Hello,

We sell drives and spare motors online to machine builders and repair shops. We want our own 0.5 kW AC servo motor with a built-in absolute encoder, and expect to sell 20,000 a year.

It has to give 500 W at 2000 rpm (2.39 N m) without a break in a 40 °C room, reach 7.16 N m in short peaks, and run up to 3000 rpm. The 400 V class amplifier puts out 380 V between lines at most. The encoder should resolve 18 bits a turn, be right to 2 minutes of arc, and keep count of turns with the mains off. The amplifier feeds it 5 V at up to 0.1 A, backs it with a 3.6 V battery, and talks over one RS-485 pair.

The motor must fit existing machines: a 130 mm square flange, four M8 cap screws on a 145 mm circle put in from the motor's side, a spigot of 110 h7 that is 3 mm high, and a plain 24 h6 shaft with 50 mm usable and its tip 55 mm from the mounting face. There is room for 135 mm behind that face and 125 mm above the shaft's axis. It should weigh no more than 5.5 kg. Customers keep their cables, so the sockets are an MS3102A18-10P for power and a CM10-R10P for the encoder, both facing up.

Belts and pinions may pull 980 N across the shaft's tip and push 490 N along it. We would like 20,000 hours from the bearings at 2000 rpm under that full side pull. Coolant spray reaches everything behind the flange (IP65); the shaft side is dry.

Each motor travels alone by parcel and must survive a 0.8 m drop in its carton. Most of our returns are smashed sockets and dead encoders, so both must be replaceable at our bench without drawing the rotor.

Regards

# The design

**What the loads come to**

The rated point is 500 W / 209 rad/s = 2.39 N m. With the bearing centres 15.5 and 66.8 mm behind the mounting face, 980 N at the tip puts 980 × 121.8 / 51.3 = 2330 N on the front bearing and 1350 N on the rear one. These two forces govern the structure; torque is a mild load beside them.

**Torque within 135 mm**

1. *A wide, short rotor.* The magnets measure 72.6 mm across and the core is 27 mm long. The rated pull on the rotor's surface is then 2.39 / (2π × 0.0363² × 0.027) = 10.7 kPa, and three times that at peak. A 50 mm rotor at the same pull would need a core of 57 mm and a body of about 148 mm, which is too long.

2. *Twelve slots, ten poles, one coil on each tooth.* A full-pitch, overlapping winding for ten poles needs 30 slots. In the 74 mm bore that is a pitch of 7.7 mm for tooth and slot together, and the coil ends would cross. Coils on single teeth stay short, so both bearings can reach in among their ends.

3. *124 turns of 0.6 mm wire, four coils in series to a phase.* I estimate a back-EMF of 325 V at 3000 rpm warm and 350 V cold, against 380 V available. At 136 turns the cold figure alone would pass 380 V. At an estimated 1.6 N m an ampere the rated current is 1.5 A, and the copper loses 3 × 1.5² × 4.5 Ω = 30 W.

4. *Insulation for a 540 V link.* Moulded end rings, slot papers and folded wedges keep copper from earth by 4 mm over surfaces and 3 mm through air.

**Getting heat out and holding the core**

5. *An extruded 6063 frame shrunk onto the core.* The bore is 120 mm and the core 120.1 mm. Aluminium grows faster than steel, so the grip is gone after about 70 K. Retaining compound then holds the core and carries its heat. A tab in a keyway backs it up: peak torque puts 119 N on it, about 7 MPa. Stator screws would take room from the yoke.

6. *A cross-shaped section.* Scooped corners leave 7.0 mm from each M8 axis to the body, so a 13 mm cap head passes with 0.5 mm to spare. Grooves add surface and leave 4 mm of wall over the core.

**Side load on a short body**

7. *A 6206 in front, a 6204 behind.* With a rating of 20.3 kN, the front bearing lasts (20.3 / 2.33)³ = 660 million turns, or 5,500 hours at 2000 rpm. The target is missed. I have sized two ways out:
   - A longer span would have to be 129 mm, which puts the rear bearing beyond the 135 mm limit.
   - An 80 mm bearing, with the same walls and cover screws round it, needs a 107 mm recess. That leaves 1.5 mm of the 110 mm spigot.

   I keep the 62 mm bearing. It reaches about 20,000 hours with 640 N at the tip. The buyer has to say whether that is enough, or whether I should work out sealed double-row ball bearings of the same bores and outsides for both ends. They are 7.8 and 6.6 mm wider, for which the 135 mm limit leaves room; at about 30 kN the front one would come close to 20,000 hours, which is still to be checked.

8. *The front bearing locates the shaft both ways.* It is pressed into the flange against a shoulder and clamped by a cover with 0.2 mm of air under it. A collar and a circlip hold the inner ring. Knocks along the shaft therefore end in the flange, not in the encoder, where disc and reticle are 0.8 mm apart.

9. *The rear bearing floats* in a ground steel liner against a 90 N wave washer. Bare aluminium would wear under the sliding ring and open by about 0.03 mm over 60 K.

10. *A C45 shaft.* At the shoulder of the 24 mm end the stress is 980 N × 50 mm / 1357 mm³ = 36 MPa, roughly doubled by the 1 mm fillet. The circlip's groove sees 980 N × 62.5 mm / 2297 mm³ = 27 MPa, which its sharp corner may triple. C45 stands about 250 MPa in rotating bending, so it bears both.

**Two minutes of arc**

11. *An optical disc.* A magnet and chip on the shaft's end would be smaller, but errors of a tenth of a degree are usual there, three times the limit. The disc's bore has 0.2 mm of play each way. Its tracks are centred to 0.005 mm on the turning shaft before the glue is cured, and at 18 mm radius that leaves 0.005 / 18 rad, about one minute. The rear bearing's 0.01 mm of play in its liner comes on top: a belt that pulls up or down can shift the disc by 0.01 × 83.2 / 51.3 = 0.016 mm, about three minutes. A second read head opposite the first would cancel this; it isn't in the model yet.

12. *Turns are counted* by two magnetic latches beside a ring magnet, fed by the battery when the 5 V is off.

**Sockets that can be changed**

13. *The power socket stands on its own cast box.* Three leads end in a latched plug that drops through a window into a header on the winding board. The earth lead is screwed down beside it. The leads are looped, so the box can be held aside while they are connected.

14. *The encoder socket sits on the encoder's cover,* and its looped wires end in a plug on the board.

15. *Spray* is kept out by O-rings at both frame joints and the encoder cover, and by flat gaskets under the box and both sockets.

**Making 20,000 a year**

- Flange, bearing cover, rear bracket, box and encoder cover: die-cast A380 with draft, and 0.5 mm of stock on the main machined faces.
- Frame: extruded, sawn, then turned: seat and rear register in one chucking, the front register on a mandrel in that seat, so that all share an axis.
- Stator and rotor sheets: stamped from 0.5 mm strip with bonding varnish, 54 of each.
- End rings (PBT-GF30) and encoder base (PPS-GF40): moulded, with cored posts and saddles.
- Shaft, liner and balance ring: turned, the first two with their fits ground.
- Encoder hub: turned from 6061 bar. Winding board and encoder board: etched FR4. Box gasket and rating label: punched from sheet.
- Bought: bearings, magnets, wire, papers, plugs, sockets, read head, code disc, the other seals and screws.

**Assembly**

1. Bond the stator sheets, fit end rings and papers, wind, close the slots and varnish.
2. Shrink the frame on, solder the winding board to its pins, and fit dowels and O-rings.
3. Press the liner into the rear bracket, add shim and washer, and set the bracket on the frame.
4. Build the rotor: key, core, balance ring, magnets, glass band, rear bearing.
5. Press the front bearing into the flange and the shaft through it; fit circlip and cover.
6. Guide flange and rotor in between centres, as only 0.5 mm parts the band from the teeth. Tighten four M5 body screws.
7. Plug in the power leads and screw down the earth lead, then the box.
8. Fit encoder base, lamp and hub; centre and glue the disc; fit magnet and board; store the phase angle; close the cover.

For service, four M3 screws free the box and four free the encoder cover. The rotor stays in place.

**Check against the brief**

- Flange, spigot, shaft and sockets: met, with cap heads only. The last 1 mm of the 50 mm shaft end is the fillet, so a hub that goes up to the shoulder needs a chamfer there.
- Length behind the face: met, 118.5 mm. Height above the axis: met, 112.5 mm. Mass: met, 4.8 kg.
- Torque, speed and voltage: to be tested. The margin is thin when cold: rated torque at 3000 rpm takes an estimated 368 V of the 380 V. Continuous duty at 40 °C: to be tested.
- 980 N and 490 N: the shaft holds and the bearings see about a fifth of their static ratings; the castings are to be tested.
- 20,000 hours at 980 N: missed, with 5,500 hours in front and about 8,400 behind.
- Encoder: 18 bits from the bought read head; read head and lamp take about 40 mA, and a second pair would take as much again, which leaves about 20 mA of the 0.1 A for the rest; the whole current, the turn count on the battery and the RS-485 link are to be tested; the two minutes are missed under a changing side pull, as centring takes one and the rear bearing's play up to three, so the second read head must be added and the total then tested.
- IP65 and the 0.8 m drop: to be tested, the drop once a carton is designed that keeps blows off the sockets.
- Bench repair without drawing the rotor: met for both sockets. For the encoder it is met only at a bench that can drive the shaft and store the phase angle; a new disc, lamp or base also needs the centring fixture. We therefore supply a bench kit, ready before the first motor is sold: a shaft drive, leads to both sockets, the program that stores the angle, and that fixture with its camera and UV lamp. The fixture's design and the kit's price are still to be worked out.
- 20,000 a year: the processes suit it, but the times for winding and for centring discs are still to be worked out; tooling is not costed.

Weak spots that stay open: the shaft passage is open, with only an empty recess for an oil seal, which must be fitted if oil can get there; the core's hold depends on compound when hot, whose ageing is to be tested; the winding has no thermal switch, so overload protection rests with the amplifier. The buyer has to say whether its trip suits 1.5 A; if not, a switch must be added.

The model that follows still has the single-row bearings. Release waits for the buyer's answers on bearing life and the overload trip, and for the second read head.

design.py (build123d, millimetres) builds the pieces and their assembly, and ends with product, the parts list, where each made piece names the folder of its shop programs. Its other words: bodies: what moves as one, the first standing still; joins: how the copies of a body hold; joints: a tree, each at 0 in the pose drawn; flexible: thin and springy; cables: drawn only; order: each copy with the way it comes from, and how far; show: about six seconds of the product at work; stands: false if it is held, hung or bolted down; mounted: what a wall, door or bench holds; in_place: wound, tied or threaded where it sits; carries: the load of its use; yearly: how many are made in a year; spec: the ratings, loads, sizes and flows of such a product; drives: what moves each axis; tolerances: datums, sizes and fits that matter, by piece. Part 1 of 3:

FILE: design.py
"""AC servo motor, 0.5 kW, 130 mm flange: 12 slots, 10 poles, absolute optical encoder.

Round pieces are built with z along the shaft toward the rear and y up; a station is a distance behind the mounting face.
"""
import functools
import math

from build123d import *


# ---- Castings
DRAFT = 1
CORE_DRAFT = 3
STOCK = 0.5  # on every face that is machined
LEAD_IN = 0.5
ROOT_R = 0.6  # in the inside corners of castings
EDGE_BREAK = 0.3  # where a turned face that lies open meets the cast skin
RELIEF = (1, 0.3)  # width and depth of the groove at a shoulder that a sharp sheet lies against

# ---- Body section: a cross whose corners are scooped for the mounting bolts
SIDE = 130
AXIS_HEIGHT = SIDE / 2
ARM_W = 85
SCOOP_R = 13
ARM_EDGE_R = 2
TIE_R = 68  # circle of the body screws and dowels
TIE_ANGLE = 30
DOWEL_ANGLE = 240
TIE_HOLE = 5.5
DOWEL_D = 6
DOWEL_L = 12
DOWEL_OUT = 4
PIN_FIT = 0.02  # pins are pressed into holes reamed this much under size
DOWEL_SLOT = (6.05, 6.5, 6)  # width, length toward the axis, depth: the dowel only clocks, the register centres

# ---- Frame joints: a lip of the frame, with its O-ring, in a bore of flange and bracket
REGISTER_D = 124
REGISTER_PLAY = 0.01  # H6/j6, a push fit: both joints together tilt the shaft by 0.03 over the mounting face at most
REAR_LIP_GROWTH = 0.07  # the stator, shrunk in next to it, swells the rear lip by this much
LIP_L = 5.5
REGISTER_DEPTH = LIP_L + 0.3
ROOM_R = 61.5  # as cast
CORD = 1.5  # all O-rings
FRAME_RING_D = 122  # bore of the joints' O-rings as sold: stretched onto the lips, they stay clear of the joint faces
GLAND_D = 126.4
GLAND_W = 2

# ---- Front flange: 130 mm servo flange, four M8 bolts on a 145 circle, spigot 110 h7
FLANGE_T = 12
FLANGE_L = 17
CORNER_D = 165
CORNER_R = 3
MOUNT_R = 72.5
MOUNT_HOLE = 9
SPIGOT_D = 110
SPIGOT_PLAY = 0.02  # h7
SPIGOT_LIMITS = (-0.035, 0)  # h7
SPIGOT_H = 3
SPIGOT_CHAMFER = 0.8
NOTCH_W = 13.5
NOTCH_DEPTH = 8.5
RECESS_D = 89
RECESS_FLOOR = 6  # station
ARM_CORE = (39.2, 53.8, 3.2)  # far end and width
EAR_CORE = (46.3, 60.4, 4.6)  # place and size
FLANGE_WALL = 4
FRONT_BOSS_D = 71
FRONT_BOSS_END = 26  # station
FRONT_SHOULDER_D = 55
RIB_W = 3
RIB_COUNT = 8
SCREW_BOSS_D = 9
COVER_BOSS_END = 16  # station, well clear of the coil ends

# ---- Bearing cover
COVER_D = 87.6
COVER_NIP = 0.2  # gap under the cover, so that its screws clamp the bearing's outer ring
COVER_T = SPIGOT_H + RECESS_FLOOR - COVER_NIP
COVER_PILOT_H = 1.7
COVER_PILOT_PLAY = 0.06
COVER_RELIEF_D = 54  # clears the circlip and the inner ring
COVER_RELIEF_DEPTH = 2.5
COVER_HOLE = 31
SEAL_D = 45  # for the optional 30 x 45 oil seal, which is not fitted
SEAL_DEPTH = 5
COVER_SCREW_R = 38
COVER_SCREW_HOLE = 4.5
COVER_NOTCH_W = 11.5
COVER_NOTCH_DEPTH = 5
COVER_NOTCH_BLEND = 1.5  # where a notch runs into the rim
POCKET_R = (26, 40.5)
POCKET_RIB = 4.4
POCKET_SLANT = 38  # degrees between a pocket's two straight sides
POCKET_INNER_ANGLE = 24
POCKET_DEPTH = 5.5
POCKET_CORNER = 2.5
POCKET_DRAFT = 8
POCKET_BLEND = 0.8

# ---- Frame
FRAME_L = 38.5
FRAME_BORE = 120
FRAME_SHOULDER_D = 117  # as extruded
FRAME_TIE_HOLE = 5.8  # as extruded, for the body screws: ISO 273 coarse
FRAME_KEYWAY = (4.4, 1)  # extruded, for the stator's tab: width, and depth beyond the bore
GROOVE_W = 3
GROOVE_OUTER = 27.5
GROOVE_PITCH = 5.75
GROOVE_COUNT = 4
GROOVE_FLOOR_R = 64
SIDE_GROOVE_W = 7
SIDE_GROOVE_AT = 26
SIDE_GROOVE_DEPTH = 4.5
LABEL = (40, 26, 0.2)

# ---- Rear bracket
BRACKET_AT = FLANGE_L + FRAME_L
BRACKET_L = 24.8
BRACKET_WALL = 4
TIE_CORE = 4
ARM_POCKET = ((29.5, 60), (37.8, 54.4), 5)  # ends and width
BRACKET_RIB_H = 5
REAR_BOSS_D = 58
REAR_BOSS_START = 4
ENCODER_PILOT_D = 26
PAD_TOP = 68.5
WINDOW = (20, 12.6)  # the phase plug goes through it
WINDOW_SHIFT = 0.6  # behind the middle of the pad
LOOP_R = 4.9  # of the pigtail's loops in the box
EARTH_AT = (14, -1.1)  # on the pad, beside the window
EARTH_ANGLE = 188  # its terminal points into the window
EARTH_POCKET = (9, 3.7)  # width and depth: the terminal stays 3 above the phase plug however it turns
EARTH_TAG = (8, 0.75, 3.3, 11)  # ring, thickness, barrel, reach

# ---- Connector box and power receptacle (MS3102A18-10P: thread 1 1/8-18 UNEF, flange 35, holes 27 apart)
BOX_OFFSET = 13.5
BOX_AT = 57.8
BOX_W = 38.2
BOX_H = 21.8
BOX_DRAFT = 2.5
BOX_CORNER = 2
BOX_BLEND = 1.3
BOX_SKIRT = 2.8  # the part in front of the pad reaches down over the frame
BOX_ROOM = (29, 10.4)  # side and corner radius
BOX_FLOOR = 2.6
FOOT_W = 58
FOOT_H = 6.5
FOOT_SEAT_H = 4.5
FOOT_SCREWS = (51, 16.8)
FOOT_MIDDLE = BRACKET_AT + BRACKET_L / 2 - BOX_AT
GASKET_T = 1
GASKET_FITTED = 0.8
GASKET_W = 3.5
GASKET_HOLE = (WINDOW[0] / 2 + EARTH_AT[0] + EARTH_POCKET[0] / 2, WINDOW[1])  # round the window and the earth screw
GASKET_AT = ((GASKET_HOLE[0] - WINDOW[0]) / 2, FOOT_MIDDLE + WINDOW_SHIFT)
POWER_FLANGE = (35, 3.2)
POWER_HOLES = 27
POWER_THREAD_D = 28.6
POWER_PITCH = 25.4 / 18
POWER_NOSE_D = 26.8
POWER_BORE = 23.8
POWER_TOP = 112.5
POWER_TAIL = (25.4, 6)
POWER_PINS = 8
POWER_CUP = 11  # below the flange

# ---- Bearings: bore, outside, width, outside of the inner ring
FRONT_BEARING = (30, 62, 16, 40.2)  # 6206, the largest that the cover's screws leave room for
REAR_BEARING = (20, 47, 14, 28.6)  # 6204
FRONT_BEARING_AT = COVER_T + COVER_PILOT_H - SPIGOT_H
REAR_BEARING_AT = 59.8
JOURNAL_FIT = 0.01  # k5
JOURNAL_LIMITS = (0.002, 0.011)  # k5
FRONT_SEAT_FIT = 0.02  # N7: the outer ring is pressed in
FRONT_SEAT_LIMITS = (-0.039, -0.009)  # N7
REAR_SEAT_PLAY = 0.01  # the outer ring floats in a steel liner, with this play once that is pressed in
LINER_D = 51
LINER_FIT = 0.07  # still 0.04 tight at 80 C
LINER_CLOSURE = 0.04  # pressing it in closes its bore by this much at the bearing's rear edge
WAVE_WASHER = (39.2, 46.6, 0.6, 2.2)  # bore, outside, sheet, working height
WAVE_WASHER_FREE = 3.9
WAVE_WASHER_PRESS = 0.2  # drawn this far into the bearing that it preloads
SHIM = (37, 46.7, 0.3)  # DIN 988 37 x 47
CIRCLIP_GROOVE = (28.6, 1.6)  # DIN 471 30 x 1.5
CIRCLIP_T = 1.5

# ---- Stator
STACK_AT = 27
SHEET_T = 0.5
SHEETS = 54
STACK_L = SHEETS * SHEET_T
SHRINK_FIT = 0.1  # with retaining compound, which holds the core and carries its heat when the frame is over 90 C
STATOR_TAB = (4, 0.7)  # clocks the core in the frame: width and height
STATOR_BORE = 74
TEETH = 12
TOOTH_W = 10.5
YOKE_X = 53  # along a tooth
TIP_ROOT_X = 39.5
TIP = (37.6, 8.6)
SLOT_R = 0.5

# ---- Winding: 400 V class, 4 mm over every surface and 3 mm through air from copper to earth
PAPER_T = 0.25
PAPER_OUT = 4  # the slot paper stands out of each end of the core
WEDGE = (9.2, 15)  # across its feet, and height of the fold between the coils
INSULATOR_WALL = 1.5
INSULATOR_PLAY = 0.1  # it stands back from the slot's edge
INSULATOR_DRAFT = 0.5
INSULATOR_BLEND = INSULATOR_WALL / 2  # in its inside corners
INNER_CHEEK_X = 38.9  # its back, along a tooth
INSULATOR_D = 116
TURN_R = 1  # of the wire round the saddle
SADDLE_H = PAPER_OUT + TURN_R
CHEEK_H = (9.5, 12)  # inner and outer
PEG = (3, 3)  # size and length
PEG_FIT = 0.04
PEG_SLOT = 3.5  # length of the core's radial slots: their flanks grip the pegs and centre the ring, however it has shrunk
PEG_R = 56.3
PEG_ANGLES = (0, 150, 210)  # uneven: the insulator fits one way
COIL_PLAY = 0.02
WIRE_D = 0.6
COIL_TURNS = 124
COIL_X = (40.2, YOKE_X - PAPER_T - COIL_PLAY)  # along a tooth
COIL_BUILD = (3.9, 6.2)  # inner and outer: a good half of it is copper, and the needle's lane is 2.6 or more
COIL_PIN = (1, 9.6)  # size and length
COIL_PIN_FIT = 0.01  # its barbs hold it, and are left off
COIL_PIN_R = 54.8
COIL_PIN_HOLE = 1.3  # in the winding board
COIL_POST = (3.2, 9, 4)  # size, height, and depth of the pin's hole
COIL_NOTCH = 6.5  # in the outer cheek, over each post
WINDING_BOARD = (82, 118)
BOARD_KEY = (1.2, 3.2)  # a peg on the outer cheek clocks the winding board: size and height
BOARD_KEY_POINT = (YOKE_X + INSULATOR_PLAY + INSULATOR_WALL / 2, -8)
BOARD_KEY_HOLE = 1.5
PHASE_HEADER = (18.65, 9.9, 4.4)  # Micro-Fit 3.0, 5 ways, every second one left empty
PHASE_PITCH = 6
PHASE_MOUTH = 54  # above the axis, under the window
PHASE_PEGS = (3, 7.7, 4.6)  # holes for the header's two pegs: size, pitch, and place behind its mouth
PHASE_PIN = (0.64, 8.92, 1.02, 0.5)  # square, place behind the mouth, hole in the board, tail as clipped
PHASE_PLUG = (15.85, 14, 3.2)
PHASE_PLUG_IN = 6.3
PHASE_SOCKET = 1.6

# ---- Rotor
POLES = 10
POLE_FLAT = 32.5
POLE_RIB_H = 1
MAGNET = (17, 3.8, 1.4)  # width, middle and edge thickness
MAGNET_PLAY = 0.1
CORE_BORE = 32
CORE_FIT = 0.04
CORE_LEAD = (31.9, 8)  # the core slides over this length, and is on its key before the press begins
KEY = (10, 22, 5, 3.3)  # DIN 6885 A: width, length, depth in shaft and core
KEY_H = 8
BAND_T = 0.2  # glass band over the magnets; 0.5 of the air gap is left
RING = (50, 4)
RING_BORE = 30

# ---- Shaft: end 24 h6 x 50, centre hole DIN 332 A2
SHAFT_D = 24
SHAFT_PLAY = 0.01  # h6
SHAFT_LIMITS = (-0.013, 0)  # h6
SHAFT_OUT = 55
SHAFT_END_L = 50
SHAFT_CHAMFER = 0.8
SHAFT_FILLET = 1
SEAL_LAND_D = 29.9
CENTRE_HOLE = (2, 4.25, 4.5)  # pilot, mouth, depth
COLLAR_D = 38
NECK_D = 26
TAIL_D = 16
HUB_SEAT_D = 12
HUB_SEAT_PLAY = 0.01
HUB_PIN = (2, 6, 4.5)  # keeps the hub from turning on the shaft: size, length, radius
PIN_NOTCH = (2.1, 3, 2.7)  # width, length, depth

# ---- Encoder; heights are from the back of the rear bracket
ENCODER_AT = BRACKET_AT + BRACKET_L
ENCODER_L = 38.2
BASE_D = 65
BASE_T = 3
BASE_PILOT_H = 3
BASE_PILOT_PLAY = 0.2
BASE_RIB = (1.2, 0.04, 6)  # crush ribs centre the pilot: size, height over the bore, count
BASE_PEG = (3, 2)  # clocks the base, which fits one way: size and length
BASE_PEG_AT = (-20, 0)
BASE_PEG_HOLE = (3.1, 2.5)
BASE_SCREW_R = 28.5
BASE_SCREW_ANGLE = 90
POST_R = 28
POST_D = 6.4
POST_HOLE = (2.4, 10)
POST_ANGLE = 30
GUIDE_R = 28  # two pins place the board, and with it the reticle: a hole by the sensor, a slot opposite
GUIDE_POST_D = 3.6
GUIDE_PIN = (2, 2.6)
GUIDE_HOLE = 2.05
GUIDE_SLOT = 3
TRACK_R = 18  # the light path lies on +x
TRACKS = ((1.3, 0.6), (0, 1.2), (-1.3, 0.6))  # place from TRACK_R, and width
LAMP_AT = 9.2
LAMP = (5, 7)  # size and height; its beam of 4.6 covers the tracks with 0.7 to spare on each side
LAMP_RIM = (5.8, 1)
LAMP_PLAY = 0.06
LAMP_LEADS = (2.54, 2.5)  # pitch and length
LAMP_TOWER = (8.6, 3.8, 1.6)  # outside, hole under the lamp's seat, slot for its wires
HUB_AT = 6
HUB_D = 16
HUB_FLANGE = (26, 2)
HUB_WALL = 4.5
HUB_TOP = 19.5
DISC_AT = 17.4  # leaves 0.8 to the mask
DISC = (44, 1)
DISC_PLAY = 0.4  # room to centre its tracks on the turning shaft, to 0.005, before the glue is cured
TURN_MAGNET = (16.1, 22, 1)  # two poles, for the latches that count turns
MASK = (4.4, 0.8)
SENSOR = (5, 1)
BOARD_AT = 21
BOARD_D = 64
BOARD_T = 1.6
BOARD_HOLE = 10
BOARD_FLAT = 22  # clears the receptacle
HEADER_AT = (-16, -6)
HEADER = (4.5, 4.25, 4.2)  # JST GH: length beyond its ways, width, height
HEADER_PITCH = 1.25
PLUG_H = 5.7
LAMP_HEADER_AT = (20, -15)
LAMP_NOTCH = (4, -21.5)  # in the board's edge, for the lamp's wires: width and root
CAN_D = 78
CAN_WALL = 3
CAN_FLANGE = (85, 4)
CAN_GROOVE = (76.4, 80.6, 1.2)  # its 75 mm O-ring is stretched 2% and stays in
CAN_SCREW_R = 45
CAN_ANGLES = (45, 135, 235, 305)  # uneven: the cover fits only with its receptacle up
CAN_EAR_R = 4.5
CAN_PAD = (27, 40)  # width, height above the axis
CAN_CEILING = 33.2
SIGNAL_AT = 20  # CM10-R10P receptacle
SIGNAL_OFFSET = 9.5
SIGNAL_FLANGE = (25, 2)
SIGNAL_HOLES = 19
SIGNAL_D = 15.6
SIGNAL_TAIL = (13, 5)
SIGNAL_CUP = 8
SIGNAL_PITCH = 2.4
SIGNAL_TOP = 50.9

# ---- Screws: pitch, head, head height, key; tapped holes: size, thread depth, drilled depth
SOCKET = {3: (0.5, 5.5, 3, 2.5), 4: (0.7, 7, 4, 3), 5: (0.8, 8.5, 5, 4)}
WASHERS = {3: ((6, 0.5), (5.5, 0.6)), 4: ((7, 1.2),), 5: ((8.8, 1.6),)}  # captive, from the work up: outside, thickness; the last is a spring washer
BODY_SCREW_L = 60
EARTH_SCREW_L = 8
M3_SCREW_L = 10
M3_HOLE = 3.4
M3_CORE = 2.4  # as cast
TIE_TAP = (5, 13, 15)
COVER_TAP = (4, 7.2, 8.4)
M3_TAP = (3, 6.7, 7.5)
SHORT_M3_TAP = (3, 5.3, 6.1)
SIGNAL_TAP = (3, 4.2, 5)
EARTH_TAP = (4, 13.5, 14.5)  # through the wall
HUB_TAP = (4, 9, 11)

UP = (Align.CENTER, Align.CENTER, Align.MIN)
DOWN = (Align.CENTER, Align.CENTER, Align.MAX)


def polar(radius, angle):
    return (radius * math.cos(math.radians(angle)), radius * math.sin(math.radians(angle)))


def circle_of(radius, count, start):
    return [polar(radius, start + k * 360 / count) for k in range(count)]


def corners(width, height, x=0, y=0):
    return [(x + i * width / 2, y + j * height / 2) for i, j in ((1, 1), (-1, 1), (-1, -1), (1, -1))]


def slope(height, angle=CORE_DRAFT):
    return height * math.tan(math.radians(angle))


TIE_POINTS = circle_of(TIE_R, 4, TIE_ANGLE)
SPARE_POINTS = circle_of(TIE_R, 4, DOWEL_ANGLE)
DOWEL_POINT = SPARE_POINTS[0]
PEG_POINTS = [polar(PEG_R, angle) for angle in PEG_ANGLES]
COIL_PIN_POINTS = circle_of(COIL_PIN_R, TEETH, 0)
PHASE_WAYS = [(k * PHASE_PITCH, 0) for k in (-1, 0, 1)]
PHASE_PADS = [(x - BOX_OFFSET, PHASE_MOUTH - PHASE_PIN[1]) for x, _ in PHASE_WAYS]
MOUNT_POINTS = circle_of(MOUNT_R, 4, 45)
COVER_POINTS = circle_of(COVER_SCREW_R, 4, 45)
CAN_POINTS = [polar(CAN_SCREW_R, angle) for angle in CAN_ANGLES]
BASE_POINTS = circle_of(BASE_SCREW_R, 3, BASE_SCREW_ANGLE)
POST_POINTS = circle_of(POST_R, 3, POST_ANGLE)
GUIDE_POINTS = circle_of(GUIDE_R, 2, 0)
FOOT_POINTS = corners(*FOOT_SCREWS, y=FOOT_MIDDLE)
POWER_POINTS = corners(POWER_HOLES, POWER_HOLES)
SIGNAL_POINTS = corners(SIGNAL_HOLES, SIGNAL_HOLES)
PAD_PLANE = Plane(origin=(-BOX_OFFSET, PAD_TOP, BRACKET_L / 2), x_dir=(-1, 0, 0), z_dir=(0, 1, 0))
SIGNAL_PLANE = Plane(origin=(-SIGNAL_OFFSET, CAN_PAD[1], SIGNAL_AT), x_dir=(-1, 0, 0), z_dir=(0, 1, 0))
FRONT_SEAT_END = FRONT_BEARING_AT + FRONT_BEARING[2]
REAR_SEAT_END = REAR_BEARING_AT + REAR_BEARING[2] + WAVE_WASHER[3] + SHIM[2] - BRACKET_AT
RING_AT = STACK_AT + STACK_L
KEY_AT = RING_AT - KEY[1] / 2 - 1.5
LINER_L = REAR_SEAT_END - REAR_BOSS_START
WINDING_BOARD_AT = RING_AT + CHEEK_H[1]
SHAFT_END = ENCODER_AT + HUB_TOP - HUB_WALL
POWER_AT = PAD_TOP + BOX_H + GASKET_FITTED
SIGNAL_PIN_POINTS = [(SIGNAL_PITCH * (k - (count - 1) / 2), SIGNAL_PITCH * row) for row, count in ((-1, 3), (0, 4), (1, 3)) for k in range(count)]
SIGNAL_H = SIGNAL_TOP - CAN_PAD[1] - GASKET_FITTED


def turned(points):
    """The solid of revolution about z of an outline given as (radius, z), or (radius, z, fillet)."""
    with BuildPart() as solid:
        with BuildSketch(Plane.XZ) as outline:
            Polygon(*[point[:2] for point in points], align=None)
            for radius, z, blend in (point for point in points if len(point) == 3):
                fillet(outline.vertices().sort_by_distance((radius, z, 0))[0], blend)
        revolve(outline.sketch, Axis.Z)
    return solid.part


def tapped_hole(size, thread, drilled):
    """A blind tapped hole that goes down from z = 0."""
    core = (size - SOCKET[size][0]) / 2
    return turned([(0, 0), (size / 2, 0), (size / 2, -thread), (core, -thread), (core, -drilled), (0, -drilled - slope(core, 20))])


def facing_front(z):
    """A face at z that looks toward the shaft end; x and y keep their sense in the places that it gives."""
    return lambda points: [Location((x, y, z), (180, 0, 0)) for x, y in points]


def inside_corners(part):
    """The sharp edges at which two faces of a part form a hollow."""
    sides = {}
    for face in part.faces():
        for edge in face.edges():
            sides.setdefault(edge, []).append((face.normal_at(edge @ 0.5), edge % 0.5))
    return ShapeList(edge for edge, ((a, along), *other) in sides.items() if other and a.cross(other[0][0]).dot(along) < -0.3)


@functools.cache
def body_section():
    with BuildSketch() as section:
        Rectangle(SIDE, ARM_W)
        Rectangle(ARM_W, SIDE)
        fillet(section.vertices().sort_by_distance((0, 0, 0))[:4], SCOOP_R)
        fillet([v for v in section.vertices() if max(abs(v.X), abs(v.Y)) > SIDE / 2 - 0.1], ARM_EDGE_R)
    return section.sketch


def dowel_slot():
    width, length, _ = DOWEL_SLOT
    with BuildSketch() as slot:
        with Locations(DOWEL_POINT):
            SlotOverall(length, width, rotation=DOWEL_ANGLE)
    return slot.sketch


def end_face(part, z):
    """The largest flat face of a part at the level z."""
    return part.faces().filter_by(Plane.XY).filter_by_position(Axis.Z, z - 0.01, z + 0.01).sort_by(SortBy.AREA)[-1]


def register_bore(face, way):
    """Outline (radius, z) of the bore that takes a lip of the frame and its O-ring, going in from a joint face."""
    return [(GLAND_D / 2 + 0.3, face), (GLAND_D / 2, face + way * 0.3), (GLAND_D / 2, face + way * GLAND_W), (REGISTER_D / 2 + 0.3, face + way * GLAND_W),
            (REGISTER_D / 2, face + way * (GLAND_W + 0.3)), (REGISTER_D / 2, face + way * REGISTER_DEPTH)]


# ---------------------------------------------------------------- Front flange
def flange_front_bore():
    seat = (FRONT_BEARING[1] - FRONT_SEAT_FIT) / 2
    return [(RECESS_D / 2 + 0.3, -SPIGOT_H), (RECESS_D / 2, -SPIGOT_H + 0.3), (RECESS_D / 2, RECESS_FLOOR), (seat + LEAD_IN, RECESS_FLOOR),
            (seat, RECESS_FLOOR + LEAD_IN), (seat, FRONT_SEAT_END), (FRONT_SHOULDER_D / 2 - 1, FRONT_SEAT_END)]


def flange_spigot():
    spigot = (SPIGOT_D - SPIGOT_PLAY) / 2
    return [(spigot - SPIGOT_CHAMFER, -SPIGOT_H), (spigot, -SPIGOT_H + SPIGOT_CHAMFER), (spigot, 0)]


def flange_plate():
    with BuildSketch() as plate:
        Rectangle(SIDE, SIDE)
        Circle(CORNER_D / 2, mode=Mode.INTERSECT)
        fillet(plate.vertices(), CORNER_R)
    return plate.sketch


def flange_notches():
    with BuildSketch() as notches:
        with Locations([Location(point, 90 * k) for k, point in enumerate(TIE_POINTS)]):
            SlotCenterPoint((NOTCH_W / 2, 0), (0, 0), NOTCH_W)
    return notches.sketch


@functools.cache
def flange_casting():
    back, step = FLANGE_L + STOCK, FLANGE_L - LIP_L - 0.5
    web, wall = RECESS_FLOOR + FLANGE_WALL, RECESS_D / 2 + FLANGE_WALL
    seat, boss = FRONT_BEARING[1] / 2 - STOCK, FRONT_BOSS_D / 2
    front, floor = -SPIGOT_H - STOCK, FLANGE_WALL - 1
    room = turned([(0, back), (ROOM_R, back), (ROOM_R - slope(back - floor, DRAFT), floor, 1.5), (wall + slope(web - floor), floor, 1.5), (wall, web, 1.5),
                   (boss + slope(FRONT_BOSS_END - web), web, 2), (boss + slope(FRONT_BOSS_END - back), back)])
    hub = turned([(0, web), (boss + slope(FRONT_BOSS_END - web), web), (boss, FRONT_BOSS_END, 1), (0, FRONT_BOSS_END)])
    spigot = turned([(0, front), (SPIGOT_D / 2 + STOCK, front), (SPIGOT_D / 2 + STOCK + slope(SPIGOT_H), -STOCK, 0.6), (SPIGOT_D / 2 + 3, -STOCK), (SPIGOT_D / 2 + 3, 0), (0, 0)])
    bore = turned([(0, front), (RECESS_D / 2 - STOCK, front), (RECESS_D / 2 - STOCK - slope(COVER_T, 2), RECESS_FLOOR - STOCK, 0.8), (seat, RECESS_FLOOR - STOCK),
                   (seat - slope(FRONT_BEARING[2], DRAFT), FRONT_SEAT_END - STOCK, 0.8), (FRONT_SHOULDER_D / 2 + slope(3), FRONT_SEAT_END - STOCK),
                   (FRONT_SHOULDER_D / 2, FRONT_BOSS_END), (0, FRONT_BOSS_END)])
    section, plate, notches = body_section(), flange_plate(), flange_notches()
    with BuildPart() as casting:
        with BuildSketch(Plane.XY.offset(FLANGE_T)):
            add(plate)
        extrude(amount=FLANGE_T + STOCK, dir=(0, 0, -1), taper=DRAFT)
        with BuildSketch(Plane.XY.offset(FLANGE_T)):
            add(section)
        extrude(amount=back - FLANGE_T, taper=DRAFT)
        add(spigot)
        add(room, mode=Mode.SUBTRACT)
        add(hub)
        for k in range(RIB_COUNT):  # ribs from the bearing boss to the rim
            with BuildSketch(Plane.XY.offset(floor - 1).rotated((0, 0, k * 360 / RIB_COUNT))):
                with Locations(((boss + ROOM_R) / 2, 0)):
                    Rectangle(ROOM_R - boss + 2, RIB_W + 0.8)
            extrude(amount=step - floor + 1, taper=CORE_DRAFT)
        with BuildSketch(Plane.XY.offset(web - 1)):  # bosses for the cover screws
            with Locations(COVER_POINTS):
                Circle(SCREW_BOSS_D / 2)
        extrude(amount=COVER_BOSS_END - web + 1, taper=CORE_DRAFT)
        fillet(casting.edges().filter_by(Plane.XY).filter_by_position(Axis.Z, COVER_BOSS_END - 0.01, COVER_BOSS_END + 0.01).filter_by(lambda e: e.radius < SCREW_BOSS_D), 2)
        for angle in range(TIE_ANGLE, 360, 90):  # the wall bulges behind each notch
            with BuildSketch(Plane.XY.offset(floor - 1).rotated((0, 0, angle))):
                with Locations((ROOM_R + 1, 0)):
                    Ellipse(3.6, 7)
            extrude(amount=step - floor + 1, taper=2)
        fillet(inside_corners(casting.part).filter_by(lambda e: math.hypot((e @ 0.5).X, (e @ 0.5).Y) < ROOM_R + 0.1), ROOT_R)
        add(bore, mode=Mode.SUBTRACT)
        with BuildSketch(Plane.XY.offset(-STOCK)):  # notches sink the body screws below the mounting face
            add(notches)
        extrude(amount=NOTCH_DEPTH + STOCK, taper=2, mode=Mode.SUBTRACT)
        fillet(inside_corners(casting.part).filter_by(Plane.XY).filter_by_position(Axis.Z, NOTCH_DEPTH - 0.01, NOTCH_DEPTH + 0.01), ROOT_R)
        with BuildSketch(Plane.XY.offset(-STOCK)):  # cored for the mounting bolts
            with Locations(MOUNT_POINTS):
                Circle(MOUNT_HOLE / 2 - 0.3)
        extrude(amount=FLANGE_T + STOCK, taper=DRAFT, mode=Mode.SUBTRACT)
        with Locations([(x, y, back) for x, y in SPARE_POINTS]):  # the arms are cored out where they have no screw
            Cone(TIE_HOLE / 2 - slope(back - floor, DRAFT), TIE_HOLE / 2, back - floor, align=DOWN, mode=Mode.SUBTRACT)
        for angle in range(0, 360, 90):
            with BuildSketch(-Plane.XY.offset(back).rotated((0, 0, angle))):
                SlotArc(Edge.make_line(polar(TIE_R, TIE_ANGLE - 90), (ARM_CORE[0], -ARM_CORE[1])), ARM_CORE[2])
            extrude(amount=back - floor - 1, taper=DRAFT, mode=Mode.SUBTRACT)
        with BuildSketch(Plane.XY.offset(FLANGE_T)):  # and so are the ears, beside the bolts' seats
            with GridLocations(2 * EAR_CORE[0], 2 * EAR_CORE[1], 2, 2):
                Circle(EAR_CORE[2] / 2)
            with GridLocations(2 * EAR_CORE[1], 2 * EAR_CORE[0], 2, 2):
                Circle(EAR_CORE[2] / 2)
        extrude(amount=FLANGE_T / 2, dir=(0, 0, -1), taper=CORE_DRAFT, mode=Mode.SUBTRACT)
    return casting.part


def make_front_flange():
    casting = flange_casting()
    front = turned([*flange_front_bore()[::-1], *flange_spigot(), (SIDE, 0), (SIDE, -2 * SPIGOT_H), (0, -2 * SPIGOT_H), (0, FRONT_SEAT_END)])
    inner = ROOM_R - 1
    joint = turned([(SIDE, FLANGE_L), *register_bore(FLANGE_L, -1), (inner, FLANGE_L - REGISTER_DEPTH), (inner, FLANGE_L + 1), (SIDE, FLANGE_L + 1)])
    thread, slot = tapped_hole(*COVER_TAP), dowel_slot()
    with BuildPart() as flange:
        add(casting)
        add([front, joint], mode=Mode.SUBTRACT)
        with Locations(MOUNT_POINTS):
            Hole(MOUNT_HOLE / 2)
        chamfer(end_face(flange.part, 0).edges().filter_by(lambda e: (e @ 0.5).length > SPIGOT_D / 2), EDGE_BREAK)
        with Locations(TIE_POINTS):
            Hole(TIE_HOLE / 2)
        with BuildSketch(Plane.XY.offset(FLANGE_L)):
            add(slot)
        extrude(amount=-DOWEL_SLOT[2], mode=Mode.SUBTRACT)
        with Locations(facing_front(RECESS_FLOOR)(COVER_POINTS)):
            add(thread, mode=Mode.SUBTRACT)
    return flange.part


# ---------------------------------------------------------------- Bearing cover
def cover_pocket_outline():
    inner, outer = POCKET_R
    start = Vector(*polar(inner, POCKET_INNER_ANGLE))
    way = Vector(*polar(1, POCKET_SLANT))
    with BuildSketch() as pocket:
        Polygon((inner / 2, POCKET_RIB / 2), (2 * outer, POCKET_RIB / 2), start + way * outer, start - way * 8, align=None)
        Circle(outer, mode=Mode.INTERSECT)
        Circle(inner, mode=Mode.SUBTRACT)
        fillet(pocket.vertices(), POCKET_CORNER)
    return pocket.sketch


def cover_back():
    pilot, top = (FRONT_BEARING[1] - COVER_PILOT_PLAY) / 2, COVER_T + COVER_PILOT_H
    return [(pilot - 0.3, top), (pilot, top - 0.3), (pilot, COVER_T)]


@functools.cache
def cover_casting():
    rim, back, top = COVER_D / 2, COVER_T + STOCK, COVER_T + COVER_PILOT_H + STOCK
    pilot, relief, floor = FRONT_BEARING[1] / 2 + STOCK, COVER_RELIEF_D / 2, COVER_T + COVER_PILOT_H - COVER_RELIEF_DEPTH
    seal, hole = SEAL_D / 2 - STOCK, COVER_HOLE / 2 - STOCK
    disc = turned([(seal, 0), (rim, 0), (rim + slope(back, DRAFT), back), (pilot + slope(top - back), back, 0.6), (pilot, top), (relief + slope(top - floor), top), (relief, floor, 0.8),
                   (hole, floor), (hole - slope(3), SEAL_DEPTH - STOCK), (seal - slope(SEAL_DEPTH), SEAL_DEPTH - STOCK, 0.8)])
    outline = cover_pocket_outline()
    with BuildPart() as pocket:
        extrude(outline, amount=POCKET_DEPTH, dir=(0, 0, 1), taper=POCKET_DRAFT)
        fillet(pocket.edges().group_by(Axis.Z)[-1], POCKET_BLEND)
        mirror(about=Plane.XZ)
    with BuildPart() as notch:
        with BuildSketch():
            SlotCenterPoint((COVER_SCREW_R + COVER_NOTCH_W / 2, 0), (COVER_SCREW_R, 0), COVER_NOTCH_W)
        extrude(amount=COVER_NOTCH_DEPTH, taper=POCKET_DRAFT)
        fillet(notch.edges().group_by(Axis.Z)[-1], ROOT_R)
    with BuildPart() as casting:
        add(disc)
        with PolarLocations(0, 4):
            add(pocket.part, mode=Mode.SUBTRACT)
        with PolarLocations(0, 4, 45):
            add(notch.part, mode=Mode.SUBTRACT)
        horns = casting.edges().filter_by(lambda e: math.hypot((e @ 0.5).X, (e @ 0.5).Y) > rim - 0.1 and abs((e @ 0).Z - (e @ 1).Z) > 1 and e.bounding_box().min.Z < 0.1 and e.geom_type != GeomType.LINE)
        fillet(horns, COVER_NOTCH_BLEND)
        face = casting.faces().sort_by(Axis.Z)[0]
        fillet([e for w in face.inner_wires() if w.center(CenterOf.BOUNDING_BOX).length > seal for e in w.edges()], POCKET_BLEND)
        fillet(casting.faces().sort_by(Axis.Z)[0].outer_wire().edges(), POCKET_BLEND)
    return casting.part


def cover_front_bore():
    return [(SEAL_D / 2 + LEAD_IN, 0), (SEAL_D / 2, LEAD_IN), (SEAL_D / 2, SEAL_DEPTH), (COVER_HOLE / 2, SEAL_DEPTH), (COVER_HOLE / 2, COVER_T)]


def make_bearing_cover():
    casting = cover_casting()
    top = COVER_T + COVER_PILOT_H
    back = turned([(0, top), *cover_back(), (SIDE, COVER_T), (SIDE, top + 1), (0, top + 1)])
    bore = turned([(0, 0), *cover_front_bore(), (0, COVER_T)])
    with BuildPart() as cover:
        add(casting)
        add([back, bore], mode=Mode.SUBTRACT)
        with Locations(COVER_POINTS):
            Hole(COVER_SCREW_HOLE / 2)
    return cover.part


# ---------------------------------------------------------------- Frame
def frame_section():
    """The extruded section."""
    section = body_section()
    with BuildSketch() as profile:
        add(section)
        Circle(FRAME_SHOULDER_D / 2, mode=Mode.SUBTRACT)
        with Locations((FRAME_BORE / 2 + FRAME_KEYWAY[1], 0)):  # keyway for the stator
            RectangleRounded(10, FRAME_KEYWAY[0], 0.4, align=(Align.MAX, Align.CENTER), mode=Mode.SUBTRACT)
        for k in range(GROOVE_COUNT):  # cooling grooves, deeper where the wall is thicker
            x = GROOVE_OUTER - k * GROOVE_PITCH
            depth = SIDE / 2 - math.sqrt(GROOVE_FLOOR_R**2 - (x - GROOVE_W / 2) ** 2)
            with GridLocations(2 * x, SIDE, 2, 2):
                RectangleRounded(GROOVE_W, 2 * depth, 0.6, mode=Mode.SUBTRACT)
        with GridLocations(SIDE, 2 * SIDE_GROOVE_AT, 2, 2):
            RectangleRounded(2 * SIDE_GROOVE_DEPTH, SIDE_GROOVE_W, 1, mode=Mode.SUBTRACT)
        with Locations(TIE_POINTS):
            Circle(FRAME_TIE_HOLE / 2, mode=Mode.SUBTRACT)
        with Locations(SPARE_POINTS):
            Circle(TIE_HOLE / 2, mode=Mode.SUBTRACT)
    return profile.sketch


def frame_lip(face, way):
    """As turned, before the stator is shrunk in."""
    lip = (REGISTER_D - REGISTER_PLAY - (REAR_LIP_GROWTH if way > 0 else 0)) / 2
    return [(lip - LEAD_IN, face + way * LIP_L), (lip, face + way * (LIP_L - LEAD_IN)), (lip, face)]


def frame_bore():
    end, shoulder, clear = FRAME_L + LIP_L, STACK_AT - FLANGE_L, FRAME_SHOULDER_D / 2 - 0.5
    return [(FRAME_BORE / 2 + LEAD_IN, end), (FRAME_BORE / 2, end - LEAD_IN), (FRAME_BORE / 2, shoulder), (clear, shoulder), (clear, -LIP_L)]


def make_frame():
    section = frame_section()
    envelope = turned([*frame_bore(), *frame_lip(0, -1), (SIDE, 0), (SIDE, FRAME_L), *frame_lip(FRAME_L, 1)[::-1]])
    relief = ring(FRAME_BORE - 1, FRAME_BORE + 2 * RELIEF[1], RELIEF[0])
    with BuildPart() as frame:
        with BuildSketch(Plane.XY.offset(-LIP_L)):
            add(section)
        extrude(amount=FRAME_L + 2 * LIP_L)
        add(envelope, mode=Mode.INTERSECT)
        with Locations((0, 0, STACK_AT - FLANGE_L)):
            add(relief, mode=Mode.SUBTRACT)
        with Locations(DOWEL_POINT):
            Hole((DOWEL_D - PIN_FIT) / 2)
    return frame.part


def make_rating_label():
    with BuildPart() as label:
        with BuildSketch():
            RectangleRounded(LABEL[0], LABEL[1], 2)
        extrude(amount=LABEL[2])
    return label.part


# ---------------------------------------------------------------- Rear bracket
def bracket_bearing_bore():
    seat = LINER_D / 2
    return [(seat + LEAD_IN, REAR_BOSS_START), (seat, REAR_BOSS_START + LEAD_IN), (seat, REAR_SEAT_END), (ENCODER_PILOT_D / 2, REAR_SEAT_END), (ENCODER_PILOT_D / 2, BRACKET_L)]


def bracket_slide():
    """The room that the die's slide leaves in the pad: the window for the phase plug, a pocket for the earth screw, and leads for the box's screws."""
    width, depth = EARTH_POCKET
    with BuildPart() as window:
        with BuildSketch(PAD_PLANE.offset(3 * STOCK)):
            with Locations((0, WINDOW_SHIFT)):
                RectangleRounded(WINDOW[0] + 0.4, WINDOW[1], 2)
        extrude(amount=17, dir=(0, -1, 0), taper=2)
        with BuildSketch(PAD_PLANE.offset(3 * STOCK)):
            SlotCenterPoint((EARTH_AT[0] - width / 2, EARTH_AT[1]), EARTH_AT, width)
        extrude(amount=depth + 3 * STOCK, dir=(0, -1, 0), taper=2)
        with BuildSketch(PAD_PLANE.offset(3 * STOCK)):
            with Locations(corners(*FOOT_SCREWS)):
                Circle(M3_CORE / 2)
        extrude(amount=SHORT_M3_TAP[2] + 3 * STOCK, dir=(0, -1, 0), taper=2)
    return window.part


def bracket_section():
    """At the parting: the body's section with the pad for the connector box."""
    section = body_section()
    with BuildSketch() as outline:
        add(section)
        with Locations((-BOX_OFFSET, PAD_TOP + STOCK + slope(BRACKET_L + STOCK, DRAFT))):
            Rectangle(FOOT_W, 10, align=(Align.CENTER, Align.MAX))
    return outline.sketch


def bracket_room():
    floor = BRACKET_L - BRACKET_WALL
    return turned([(0, -STOCK), (ROOM_R, -STOCK), (ROOM_R - slope(floor, 2), floor, 1), (0, floor)])


@functools.cache
def bracket_casting():
    floor, back = BRACKET_L - BRACKET_WALL, BRACKET_L + STOCK
    boss, seat, pilot = REAR_BOSS_D / 2, LINER_D / 2 - STOCK, ENCODER_PILOT_D / 2 - STOCK
    section, room, window = bracket_section(), bracket_room(), bracket_slide()
    hub = turned([(0, REAR_BOSS_START), (boss, REAR_BOSS_START), (boss + slope(floor - REAR_BOSS_START, 2), floor, 1.5), (boss + 4, floor), (boss + 4, floor + 1), (0, floor + 1)])
    bore = turned([(0, 0), (seat, 0), (seat - slope(REAR_SEAT_END, DRAFT), REAR_SEAT_END - STOCK, 0.8), (pilot, REAR_SEAT_END - STOCK), (pilot - slope(BRACKET_WALL), back), (0, back)])
    with BuildPart() as casting:
        with BuildSketch(Plane.XY.offset(-STOCK)):
            add(section)
        extrude(amount=back + STOCK, taper=DRAFT)
        add(room, mode=Mode.SUBTRACT)
        add(hub)
        for angle in range(45, 360, 90):  # ribs from the bearing boss to the rim
            with BuildSketch(Plane.XY.offset(floor).rotated((0, 0, angle))):
                with Locations(((boss + ROOM_R) / 2, 0)):
                    Rectangle(ROOM_R - boss + 2, RIB_W + 0.5)
            extrude(amount=BRACKET_RIB_H - 1, dir=(0, 0, -1), taper=CORE_DRAFT)
        with BuildSketch(Plane.XY.offset(floor)):  # bosses behind the encoder's screws
            with Locations(CAN_POINTS + BASE_POINTS):
                Circle(SCREW_BOSS_D / 2 - 0.8)
        extrude(amount=BRACKET_RIB_H, dir=(0, 0, -1), taper=CORE_DRAFT)
        fillet(inside_corners(casting.part), ROOT_R)
        for points, size in ((SPARE_POINTS, TIE_HOLE), (TIE_POINTS, TIE_CORE)):  # the arms are cored from both ends
            with BuildSketch(Plane.XY.offset(-STOCK)):
                with Locations(points):
                    Circle(size / 2)
            extrude(amount=TIE_TAP[2] + STOCK, taper=DRAFT, mode=Mode.SUBTRACT)
        with BuildSketch(Plane.XY.offset(back)):
            with PolarLocations(0, 4):
                for side in (1, -1):
                    SlotArc(Edge.make_line(*[(side * x, y) for x, y in ARM_POCKET[:2]]), ARM_POCKET[2])
        extrude(amount=back - TIE_TAP[2] - 2.5, dir=(0, 0, -1), taper=2, mode=Mode.SUBTRACT)
        fillet(casting.edges().filter_by(Plane.XY).filter_by_position(Axis.Z, TIE_TAP[2] + 2.4, TIE_TAP[2] + 2.6), ROOT_R)
        add([bore, window], mode=Mode.SUBTRACT)
    return casting.part


def make_rear_bracket():
    casting, slot = bracket_casting(), dowel_slot()
    inner = ROOM_R - 1
    joint = turned([(SIDE, 0), *register_bore(0, 1), (inner, REGISTER_DEPTH), (inner, -1), (SIDE, -1)])
    bore = turned([(0, REAR_BOSS_START), *bracket_bearing_bore(), (SIDE, BRACKET_L), (SIDE, BRACKET_L + 1), (0, BRACKET_L + 1)])
    tie, earth, deep, short = (tapped_hole(*hole) for hole in (TIE_TAP, EARTH_TAP, M3_TAP, SHORT_M3_TAP))
    with BuildPart() as bracket:
        add(casting)
        add([joint, bore], mode=Mode.SUBTRACT)
        split(bisect_by=PAD_PLANE, keep=Keep.BOTTOM)
        chamfer(end_face(bracket.part, BRACKET_L).edges().filter_by(lambda e: math.hypot((e @ 0.5).X, (e @ 0.5).Y) > ENCODER_PILOT_D), EDGE_BREAK)
        with Locations(facing_front(0)(TIE_POINTS)):
            add(tie, mode=Mode.SUBTRACT)
        with BuildSketch():
            add(slot)
        extrude(amount=DOWEL_SLOT[2], mode=Mode.SUBTRACT)
        with Locations(PAD_PLANE.location * Pos(*EARTH_AT, -EARTH_POCKET[1])):
            add(earth, mode=Mode.SUBTRACT)
        with Locations((*BASE_PEG_AT, BRACKET_L)):
            Cylinder(BASE_PEG_HOLE[0] / 2, BASE_PEG_HOLE[1], align=DOWN, mode=Mode.SUBTRACT)
        with Locations([(x, y, BRACKET_L) for x, y in CAN_POINTS + BASE_POINTS]):
            add(deep, mode=Mode.SUBTRACT)
        with Locations([PAD_PLANE.location * Pos(x, y) for x, y in corners(*FOOT_SCREWS)]):
            add(short, mode=Mode.SUBTRACT)
    return bracket.part


def liner_outline():
    """Bore and outside (radius, z) from the mouth; the far end leads into the bracket."""
    bore, rim = (REAR_BEARING[1] + REAR_SEAT_PLAY + LINER_CLOSURE) / 2, (LINER_D + LINER_FIT) / 2
    return [(bore + LEAD_IN, 0), (bore, LEAD_IN), (bore, LINER_L)], [(rim - 0.3, 0), (rim, 0.3), (rim, LINER_L - LEAD_IN), (rim - LEAD_IN, LINER_L)]


def make_bearing_liner():
    """A hard-wearing seat for the floating bearing, as ground, before it is pressed in."""
    bore, outside = liner_outline()
    return turned(bore + outside[::-1])


# ---------------------------------------------------------------- Connector box (z up from the pad, y toward the rear)
def box_window():
    """Over the rear bracket's window and the head of the earth screw."""
    x, y = EARTH_AT[0], FOOT_MIDDLE + EARTH_AT[1]
    wide = WINDOW[1] + 2 * (EARTH_AT[1] - WINDOW_SHIFT)  # flush with the window's front wall
    with BuildSketch() as window:
        with Locations((0, FOOT_MIDDLE + WINDOW_SHIFT)):
            RectangleRounded(*WINDOW, 2)
        SlotCenterPoint((x - wide / 2, y), (x, y), wide)
    return window.sketch


@functools.cache
def box_casting():
    top, front, window = BOX_H + STOCK, FOOT_MIDDLE - BRACKET_L / 2, box_window()
    with BuildPart() as casting:
        with BuildSketch():
            RectangleRounded(BOX_W, BOX_W, BOX_CORNER)
        extrude(amount=top, taper=BOX_DRAFT)
        fillet(casting.edges().group_by(Axis.Z)[-1], BOX_BLEND)
        with BuildSketch() as skirt:
            RectangleRounded(BOX_W, BOX_W, BOX_CORNER)
            with Locations((0, front - 1)):
                Rectangle(2 * BOX_W, BOX_W, align=(Align.CENTER, Align.MIN), mode=Mode.SUBTRACT)
        extrude(amount=BOX_SKIRT, dir=(0, 0, -1), taper=BOX_DRAFT)
        with BuildSketch():
            with Locations((0, FOOT_MIDDLE)):
                RectangleRounded(FOOT_W, BRACKET_L, 1)
        extrude(amount=FOOT_H, taper=2)
        with BuildSketch(Plane.XY.offset(FOOT_H)):  # seats for the four screws
            with Locations((0, FOOT_MIDDLE)), GridLocations(FOOT_W, BRACKET_L, 2, 2):
                RectangleRounded(14.4, 15.4, 3)
        extrude(amount=FOOT_H - FOOT_SEAT_H, dir=(0, 0, -1), taper=CORE_DRAFT, mode=Mode.SUBTRACT)
        with BuildSketch(Plane.XY.offset(FOOT_SEAT_H)):
            with Locations(FOOT_POINTS):
                Circle(M3_HOLE / 2 + slope(FOOT_SEAT_H, 2))
        extrude(amount=FOOT_SEAT_H, dir=(0, 0, -1), taper=2, mode=Mode.SUBTRACT)
        with BuildSketch(Plane.XY.offset(top)):  # room for the leads
            RectangleRounded(BOX_ROOM[0], BOX_ROOM[0], BOX_ROOM[1])
        extrude(amount=top - BOX_FLOOR, dir=(0, 0, -1), taper=1.5, mode=Mode.SUBTRACT)
        with BuildSketch():  # window to the rear bracket
            add(window)
        extrude(amount=FOOT_H - 2, taper=CORE_DRAFT, mode=Mode.SUBTRACT)
        with BuildSketch():  # the gasket's recess
            with Locations(GASKET_AT):
                RectangleRounded(*(size + 2 * GASKET_W + 1.2 for size in GASKET_HOLE), 5)
        extrude(amount=GASKET_FITTED, taper=5, mode=Mode.SUBTRACT)
        fillet(inside_corners(casting.part), ROOT_R - 0.1)
    return casting.part


def make_connector_box():
    casting, thread = box_casting(), tapped_hole(*M3_TAP)
    with BuildPart() as box:
        add(casting)
        split(bisect_by=Plane.XY.offset(BOX_H), keep=Keep.BOTTOM)
        with Locations([(x, y, BOX_H) for x, y in POWER_POINTS]):
            add(thread, mode=Mode.SUBTRACT)
    return box.part

def make_box_gasket():
    with BuildPart() as gasket:
        with BuildSketch():
            RectangleRounded(*(size + 2 * GASKET_W for size in GASKET_HOLE), 5)
            RectangleRounded(*GASKET_HOLE, 2, mode=Mode.SUBTRACT)
        extrude(amount=GASKET_T)
    return gasket.part


# ---------------------------------------------------------------- Receptacles (bought; the flange's underside is z = 0)
def square_flange(side, thickness, holes, bore=0):
    with BuildPart() as flange:
        with BuildSketch():
            RectangleRounded(side, side, 3)
            with Locations(holes):
                Circle(1.6, mode=Mode.SUBTRACT)
            if bore:
                Circle(bore / 2, mode=Mode.SUBTRACT)
        extrude(amount=thickness)
    return flange.part


def make_power_receptacle():
    top, crest, root = POWER_TOP - POWER_AT, POWER_THREAD_D / 2, POWER_NOSE_D / 2
    turns = 10
    start = top - 2 - turns * POWER_PITCH
    thread = [point for k in range(turns) for point in ((root, start + k * POWER_PITCH), (crest, start + (k + 0.42) * POWER_PITCH), (crest, start + (k + 0.58) * POWER_PITCH))]
    shell = turned([(0, -POWER_TAIL[1]), (POWER_TAIL[0] / 2, -POWER_TAIL[1]), (POWER_TAIL[0] / 2, 0), (root, 0), *thread, (root, top - 2), (root, top - 0.3), (root - 0.3, top),
                    (POWER_BORE / 2, top), (POWER_BORE / 2, POWER_FLANGE[1] + 3), (0, POWER_FLANGE[1] + 3)])
    flange, contact = square_flange(*POWER_FLANGE, POWER_POINTS), make_power_contact()
    with BuildPart() as receptacle:
        add([shell, flange])
        with Locations((0, POWER_BORE / 2, POWER_FLANGE[1])):  # polarising key
            Box(2.4, 2, top - POWER_FLANGE[1] - 2, align=UP)
        with Locations(corners(POWER_PINS, POWER_PINS)):
            add(contact, mode=Mode.SUBTRACT)
    return receptacle.part


def make_power_contact():
    top, tail = POWER_TOP - POWER_AT - 2.5, -POWER_TAIL[1]
    return turned([(0, tail - 1), (1.2, tail - 1), (1.2, -POWER_CUP), (1.7, -POWER_CUP), (1.7, -2), (2.2, -2), (2.2, 1), (1.2, 1), (1.2, top - 0.8), (0.5, top), (0, top)])


def make_signal_receptacle():
    shell = turned([(0, -SIGNAL_TAIL[1]), (SIGNAL_TAIL[0] / 2, -SIGNAL_TAIL[1]), (SIGNAL_TAIL[0] / 2, 0), (SIGNAL_D / 2, 0), (SIGNAL_D / 2, SIGNAL_H - 0.4), (SIGNAL_D / 2 - 0.4, SIGNAL_H),
                    (SIGNAL_D / 2 - 1.4, SIGNAL_H), (SIGNAL_D / 2 - 1.4, SIGNAL_FLANGE[1]), (0, SIGNAL_FLANGE[1])])
    flange, contact = square_flange(*SIGNAL_FLANGE, SIGNAL_POINTS), make_signal_contact()
    with BuildPart() as receptacle:
        add([shell, flange])
        with Locations((0, 0, SIGNAL_H - 3)), PolarLocations(SIGNAL_D / 2, 3):  # bayonet slots
            Box(1.2, 3, 3, align=UP, mode=Mode.SUBTRACT)
        with Locations(SIGNAL_PIN_POINTS):
            add(contact, mode=Mode.SUBTRACT)
    return receptacle.part


def make_signal_contact():
    return turned([(0, -SIGNAL_CUP), (0.6, -SIGNAL_CUP), (0.6, -3), (0.95, -3), (0.95, -1), (0.5, -1), (0.5, SIGNAL_H - 2), (0, SIGNAL_H - 2)])


def make_power_gasket():
    return square_flange(POWER_FLANGE[0], GASKET_T, POWER_POINTS, POWER_TAIL[0] + 0.6)


def make_signal_gasket():
    return square_flange(SIGNAL_FLANGE[0], GASKET_T, SIGNAL_POINTS, SIGNAL_TAIL[0] + 0.6)


# ---------------------------------------------------------------- Stator
def slot_outline():
    """Corners (x, y, radius) of the slot after the tooth on +x; its neck runs into the bore."""
    half = 180 / TEETH
    neck = Vector(*TIP) - Vector(*polar(3, half))
    side = [(neck.X, neck.Y, 0), (*TIP, 0), (TIP_ROOT_X, TOOTH_W / 2, SLOT_R), (YOKE_X, TOOTH_W / 2, SLOT_R)]
    other = [(*tuple(Vector(x, -y).rotate(Axis.Z, 2 * half))[:2], r) for x, y, r in side[::-1]]
    return [*side, (YOKE_X, slope(YOKE_X, half), 0), *other]


def make_stator_lamination():
    outline = slot_outline()
    with BuildSketch() as slot:
        Polygon(*[(x, y) for x, y, _ in outline], align=None)
        fillet([slot.vertices().sort_by_distance((x, y, 0))[0] for x, y, r in outline if r], SLOT_R)
    with BuildPart() as lamination:
        with BuildSketch():
            Circle((FRAME_BORE + SHRINK_FIT) / 2)
            with Locations((FRAME_BORE / 2, 0)):
                Rectangle(2 * STATOR_TAB[1], STATOR_TAB[0])
            Circle(STATOR_BORE / 2, mode=Mode.SUBTRACT)
            with PolarLocations(0, TEETH):
                add(slot.sketch, mode=Mode.SUBTRACT)
            with Locations([Location(point, angle) for point, angle in zip(PEG_POINTS, PEG_ANGLES)]):
                SlotOverall(PEG_SLOT, PEG[0], mode=Mode.SUBTRACT)
        extrude(amount=SHEET_T)
    return lamination.part


def make_slot_paper():
    """Folded to the slot and open at its neck; z = 0 is the front of the core."""
    outline = slot_outline()[1:-1]
    with BuildPart() as paper:
        with BuildSketch(Plane.XY.offset(-PAPER_OUT)) as fold:
            Polygon(*[(x, y) for x, y, _ in outline], align=None)
            fillet([fold.vertices().sort_by_distance((x, y, 0))[0] for x, y, r in outline if r], SLOT_R)
            offset(amount=-PAPER_T, mode=Mode.SUBTRACT)
            Circle(math.hypot(*TIP) + PAPER_T, mode=Mode.SUBTRACT)
        extrude(amount=STACK_L + 2 * PAPER_OUT)
    return paper.part


def make_slot_wedge():
    """Paper folded to a T about +x: its feet lap the slot paper and shut the neck, and its fold parts the two coils."""
    tip, root = (Vector(x, -y).rotate(Axis.Z, 180 / TEETH) for x, y in (TIP, (TIP_ROOT_X, TOOTH_W / 2)))
    rise = (root.X - tip.X) / (root.Y - tip.Y)
    foot = lambda y, layer: (tip.X + (y - tip.Y) * rise + layer * PAPER_T * math.hypot(1, rise), y)
    half = [foot(WEDGE[0] / 2, 1), foot(WEDGE[0] / 2, 2), foot(PAPER_T, 2), (tip.X + WEDGE[1], PAPER_T)]
    with BuildPart() as wedge:
        with BuildSketch(Plane.XY.offset(-PAPER_OUT)):
            Polygon(*[(x, -y) for x, y in half], *half[::-1], foot(0, 1), align=None)
        extrude(amount=STACK_L + 2 * PAPER_OUT)
    return wedge.part


def make_tooth_insulator():
    """One ring with a saddle and two cheeks for every tooth; z = 0 lies on the end of the core, and the slot papers pass through it."""
    wall, blend, side, back, root = INSULATOR_WALL, INSULATOR_BLEND, TOOTH_W / 2 - INSULATOR_PLAY, YOKE_X + INSULATOR_PLAY, INNER_CHEEK_X
    post, post_h, hole = COIL_POST
    shoe = (TIP[0] - INSULATOR_PLAY, TIP[1] - INSULATOR_PLAY)
    heel = side + (shoe[1] - side) * (TIP_ROOT_X - INSULATOR_PLAY - root) / (TIP_ROOT_X - TIP[0])
    with BuildPart() as tooth:
        with BuildSketch():  # saddle, over which the wire turns
            with Locations((root - 1, 0)):
                Rectangle(back - root + 2, 2 * side, align=(Align.MIN, Align.CENTER))
        extrude(amount=SADDLE_H, taper=DRAFT)
        fillet(tooth.edges().group_by(Axis.Z)[-1].filter_by(Axis.X), TURN_R)
        with BuildSketch():  # inner cheek, on the tooth's shoe
            half = [(root - wall, heel - 0.4), (TIP[0] - wall + 0.2, TIP[1] - 0.8), shoe, (root, heel)]
            Polygon(*[(x, -y) for x, y in half], *half[::-1], align=None)
        extrude(amount=CHEEK_H[0], taper=INSULATOR_DRAFT)
        fillet(inside_corners(tooth.part), blend)
    with BuildPart() as core:  # the saddle is cored from below
        with BuildSketch():
            with Locations(((root + back) / 2, 0)):
                RectangleRounded(back - root - 0.4, 2 * (side - wall), 1)
        extrude(amount=SADDLE_H - wall, taper=DRAFT)
        fillet(core.edges().group_by(Axis.Z)[-1], blend)
    with BuildPart() as notch:  # leads a coil's end to its pin
        with BuildSketch(Plane.XY.offset(post_h)):
            Rectangle(2 * post, COIL_NOTCH)
        extrude(amount=CHEEK_H[1] - post_h, taper=-CORE_DRAFT)
        fillet(notch.edges().group_by(Axis.Z)[0].filter_by(Axis.X), blend)
    with BuildPart() as insulator:
        with BuildSketch() as cheek:  # outer cheek, with the posts for the pins
            RegularPolygon(back + wall, TEETH, major_radius=False, rotation=180 / TEETH)
            with Locations(COIL_PIN_POINTS):
                Circle(post / 2)
            fillet(cheek.vertices(), blend)
        extrude(amount=CHEEK_H[1], taper=INSULATOR_DRAFT)
        with BuildSketch():  # flange on the yoke
            Circle(INSULATOR_D / 2)
        extrude(amount=wall, taper=DRAFT)
        fillet(inside_corners(insulator.part), blend)
        with BuildSketch(Plane.XY.offset(CHEEK_H[1])) as room:
            RegularPolygon(back + slope(CHEEK_H[1], INSULATOR_DRAFT), TEETH, major_radius=False, rotation=180 / TEETH)
            fillet(room.vertices(), blend)
        extrude(amount=CHEEK_H[1], dir=(0, 0, -1), taper=INSULATOR_DRAFT, mode=Mode.SUBTRACT)
        with PolarLocations(0, TEETH):
            add(tooth.part)
        fillet(inside_corners(insulator.part), blend)
        with PolarLocations(0, TEETH):
            add(core.part, mode=Mode.SUBTRACT)
        with PolarLocations(COIL_PIN_R, TEETH):
            add(notch.part, mode=Mode.SUBTRACT)
        with Locations([(x, y, post_h) for x, y in COIL_PIN_POINTS]):
            Cylinder((COIL_PIN[0] - COIL_PIN_FIT) / 2, hole, align=DOWN, mode=Mode.SUBTRACT)
        with BuildSketch(Plane.XY.offset(CHEEK_H[1])):  # key for the winding board
            with Locations(BOARD_KEY_POINT):
                Circle(BOARD_KEY[0] / 2)
        extrude(amount=BOARD_KEY[1], taper=DRAFT)
        with Locations(PEG_POINTS):
            Cylinder((PEG[0] + PEG_FIT) / 2, PEG[1], align=DOWN)
        chamfer(insulator.edges().group_by(Axis.Z)[0], LEAD_IN)
    return insulator.part


def make_coil():
    """The room that the turns fill round the tooth on +x; z = 0 is the middle of the stack."""
    inside = (TOOTH_W + 2 * (PAPER_T + COIL_PLAY), STACK_L + 2 * (SADDLE_H + COIL_PLAY))
    with BuildPart() as coil:
        for x, build in zip(COIL_X, COIL_BUILD):
            with BuildSketch(Plane.YZ.offset(x)):
                RectangleRounded(inside[0] + 2 * build, inside[1] + 2 * build, TURN_R + build)
        loft()
        with BuildSketch(Plane.YZ):
            RectangleRounded(*inside, TURN_R)
        extrude(amount=SIDE, mode=Mode.SUBTRACT)
        chamfer(coil.faces().sort_by(Axis.X)[-1].inner_wires()[0].edges(), WIRE_D / 2)  # the round wire clears the saddle's blend
    return coil.part
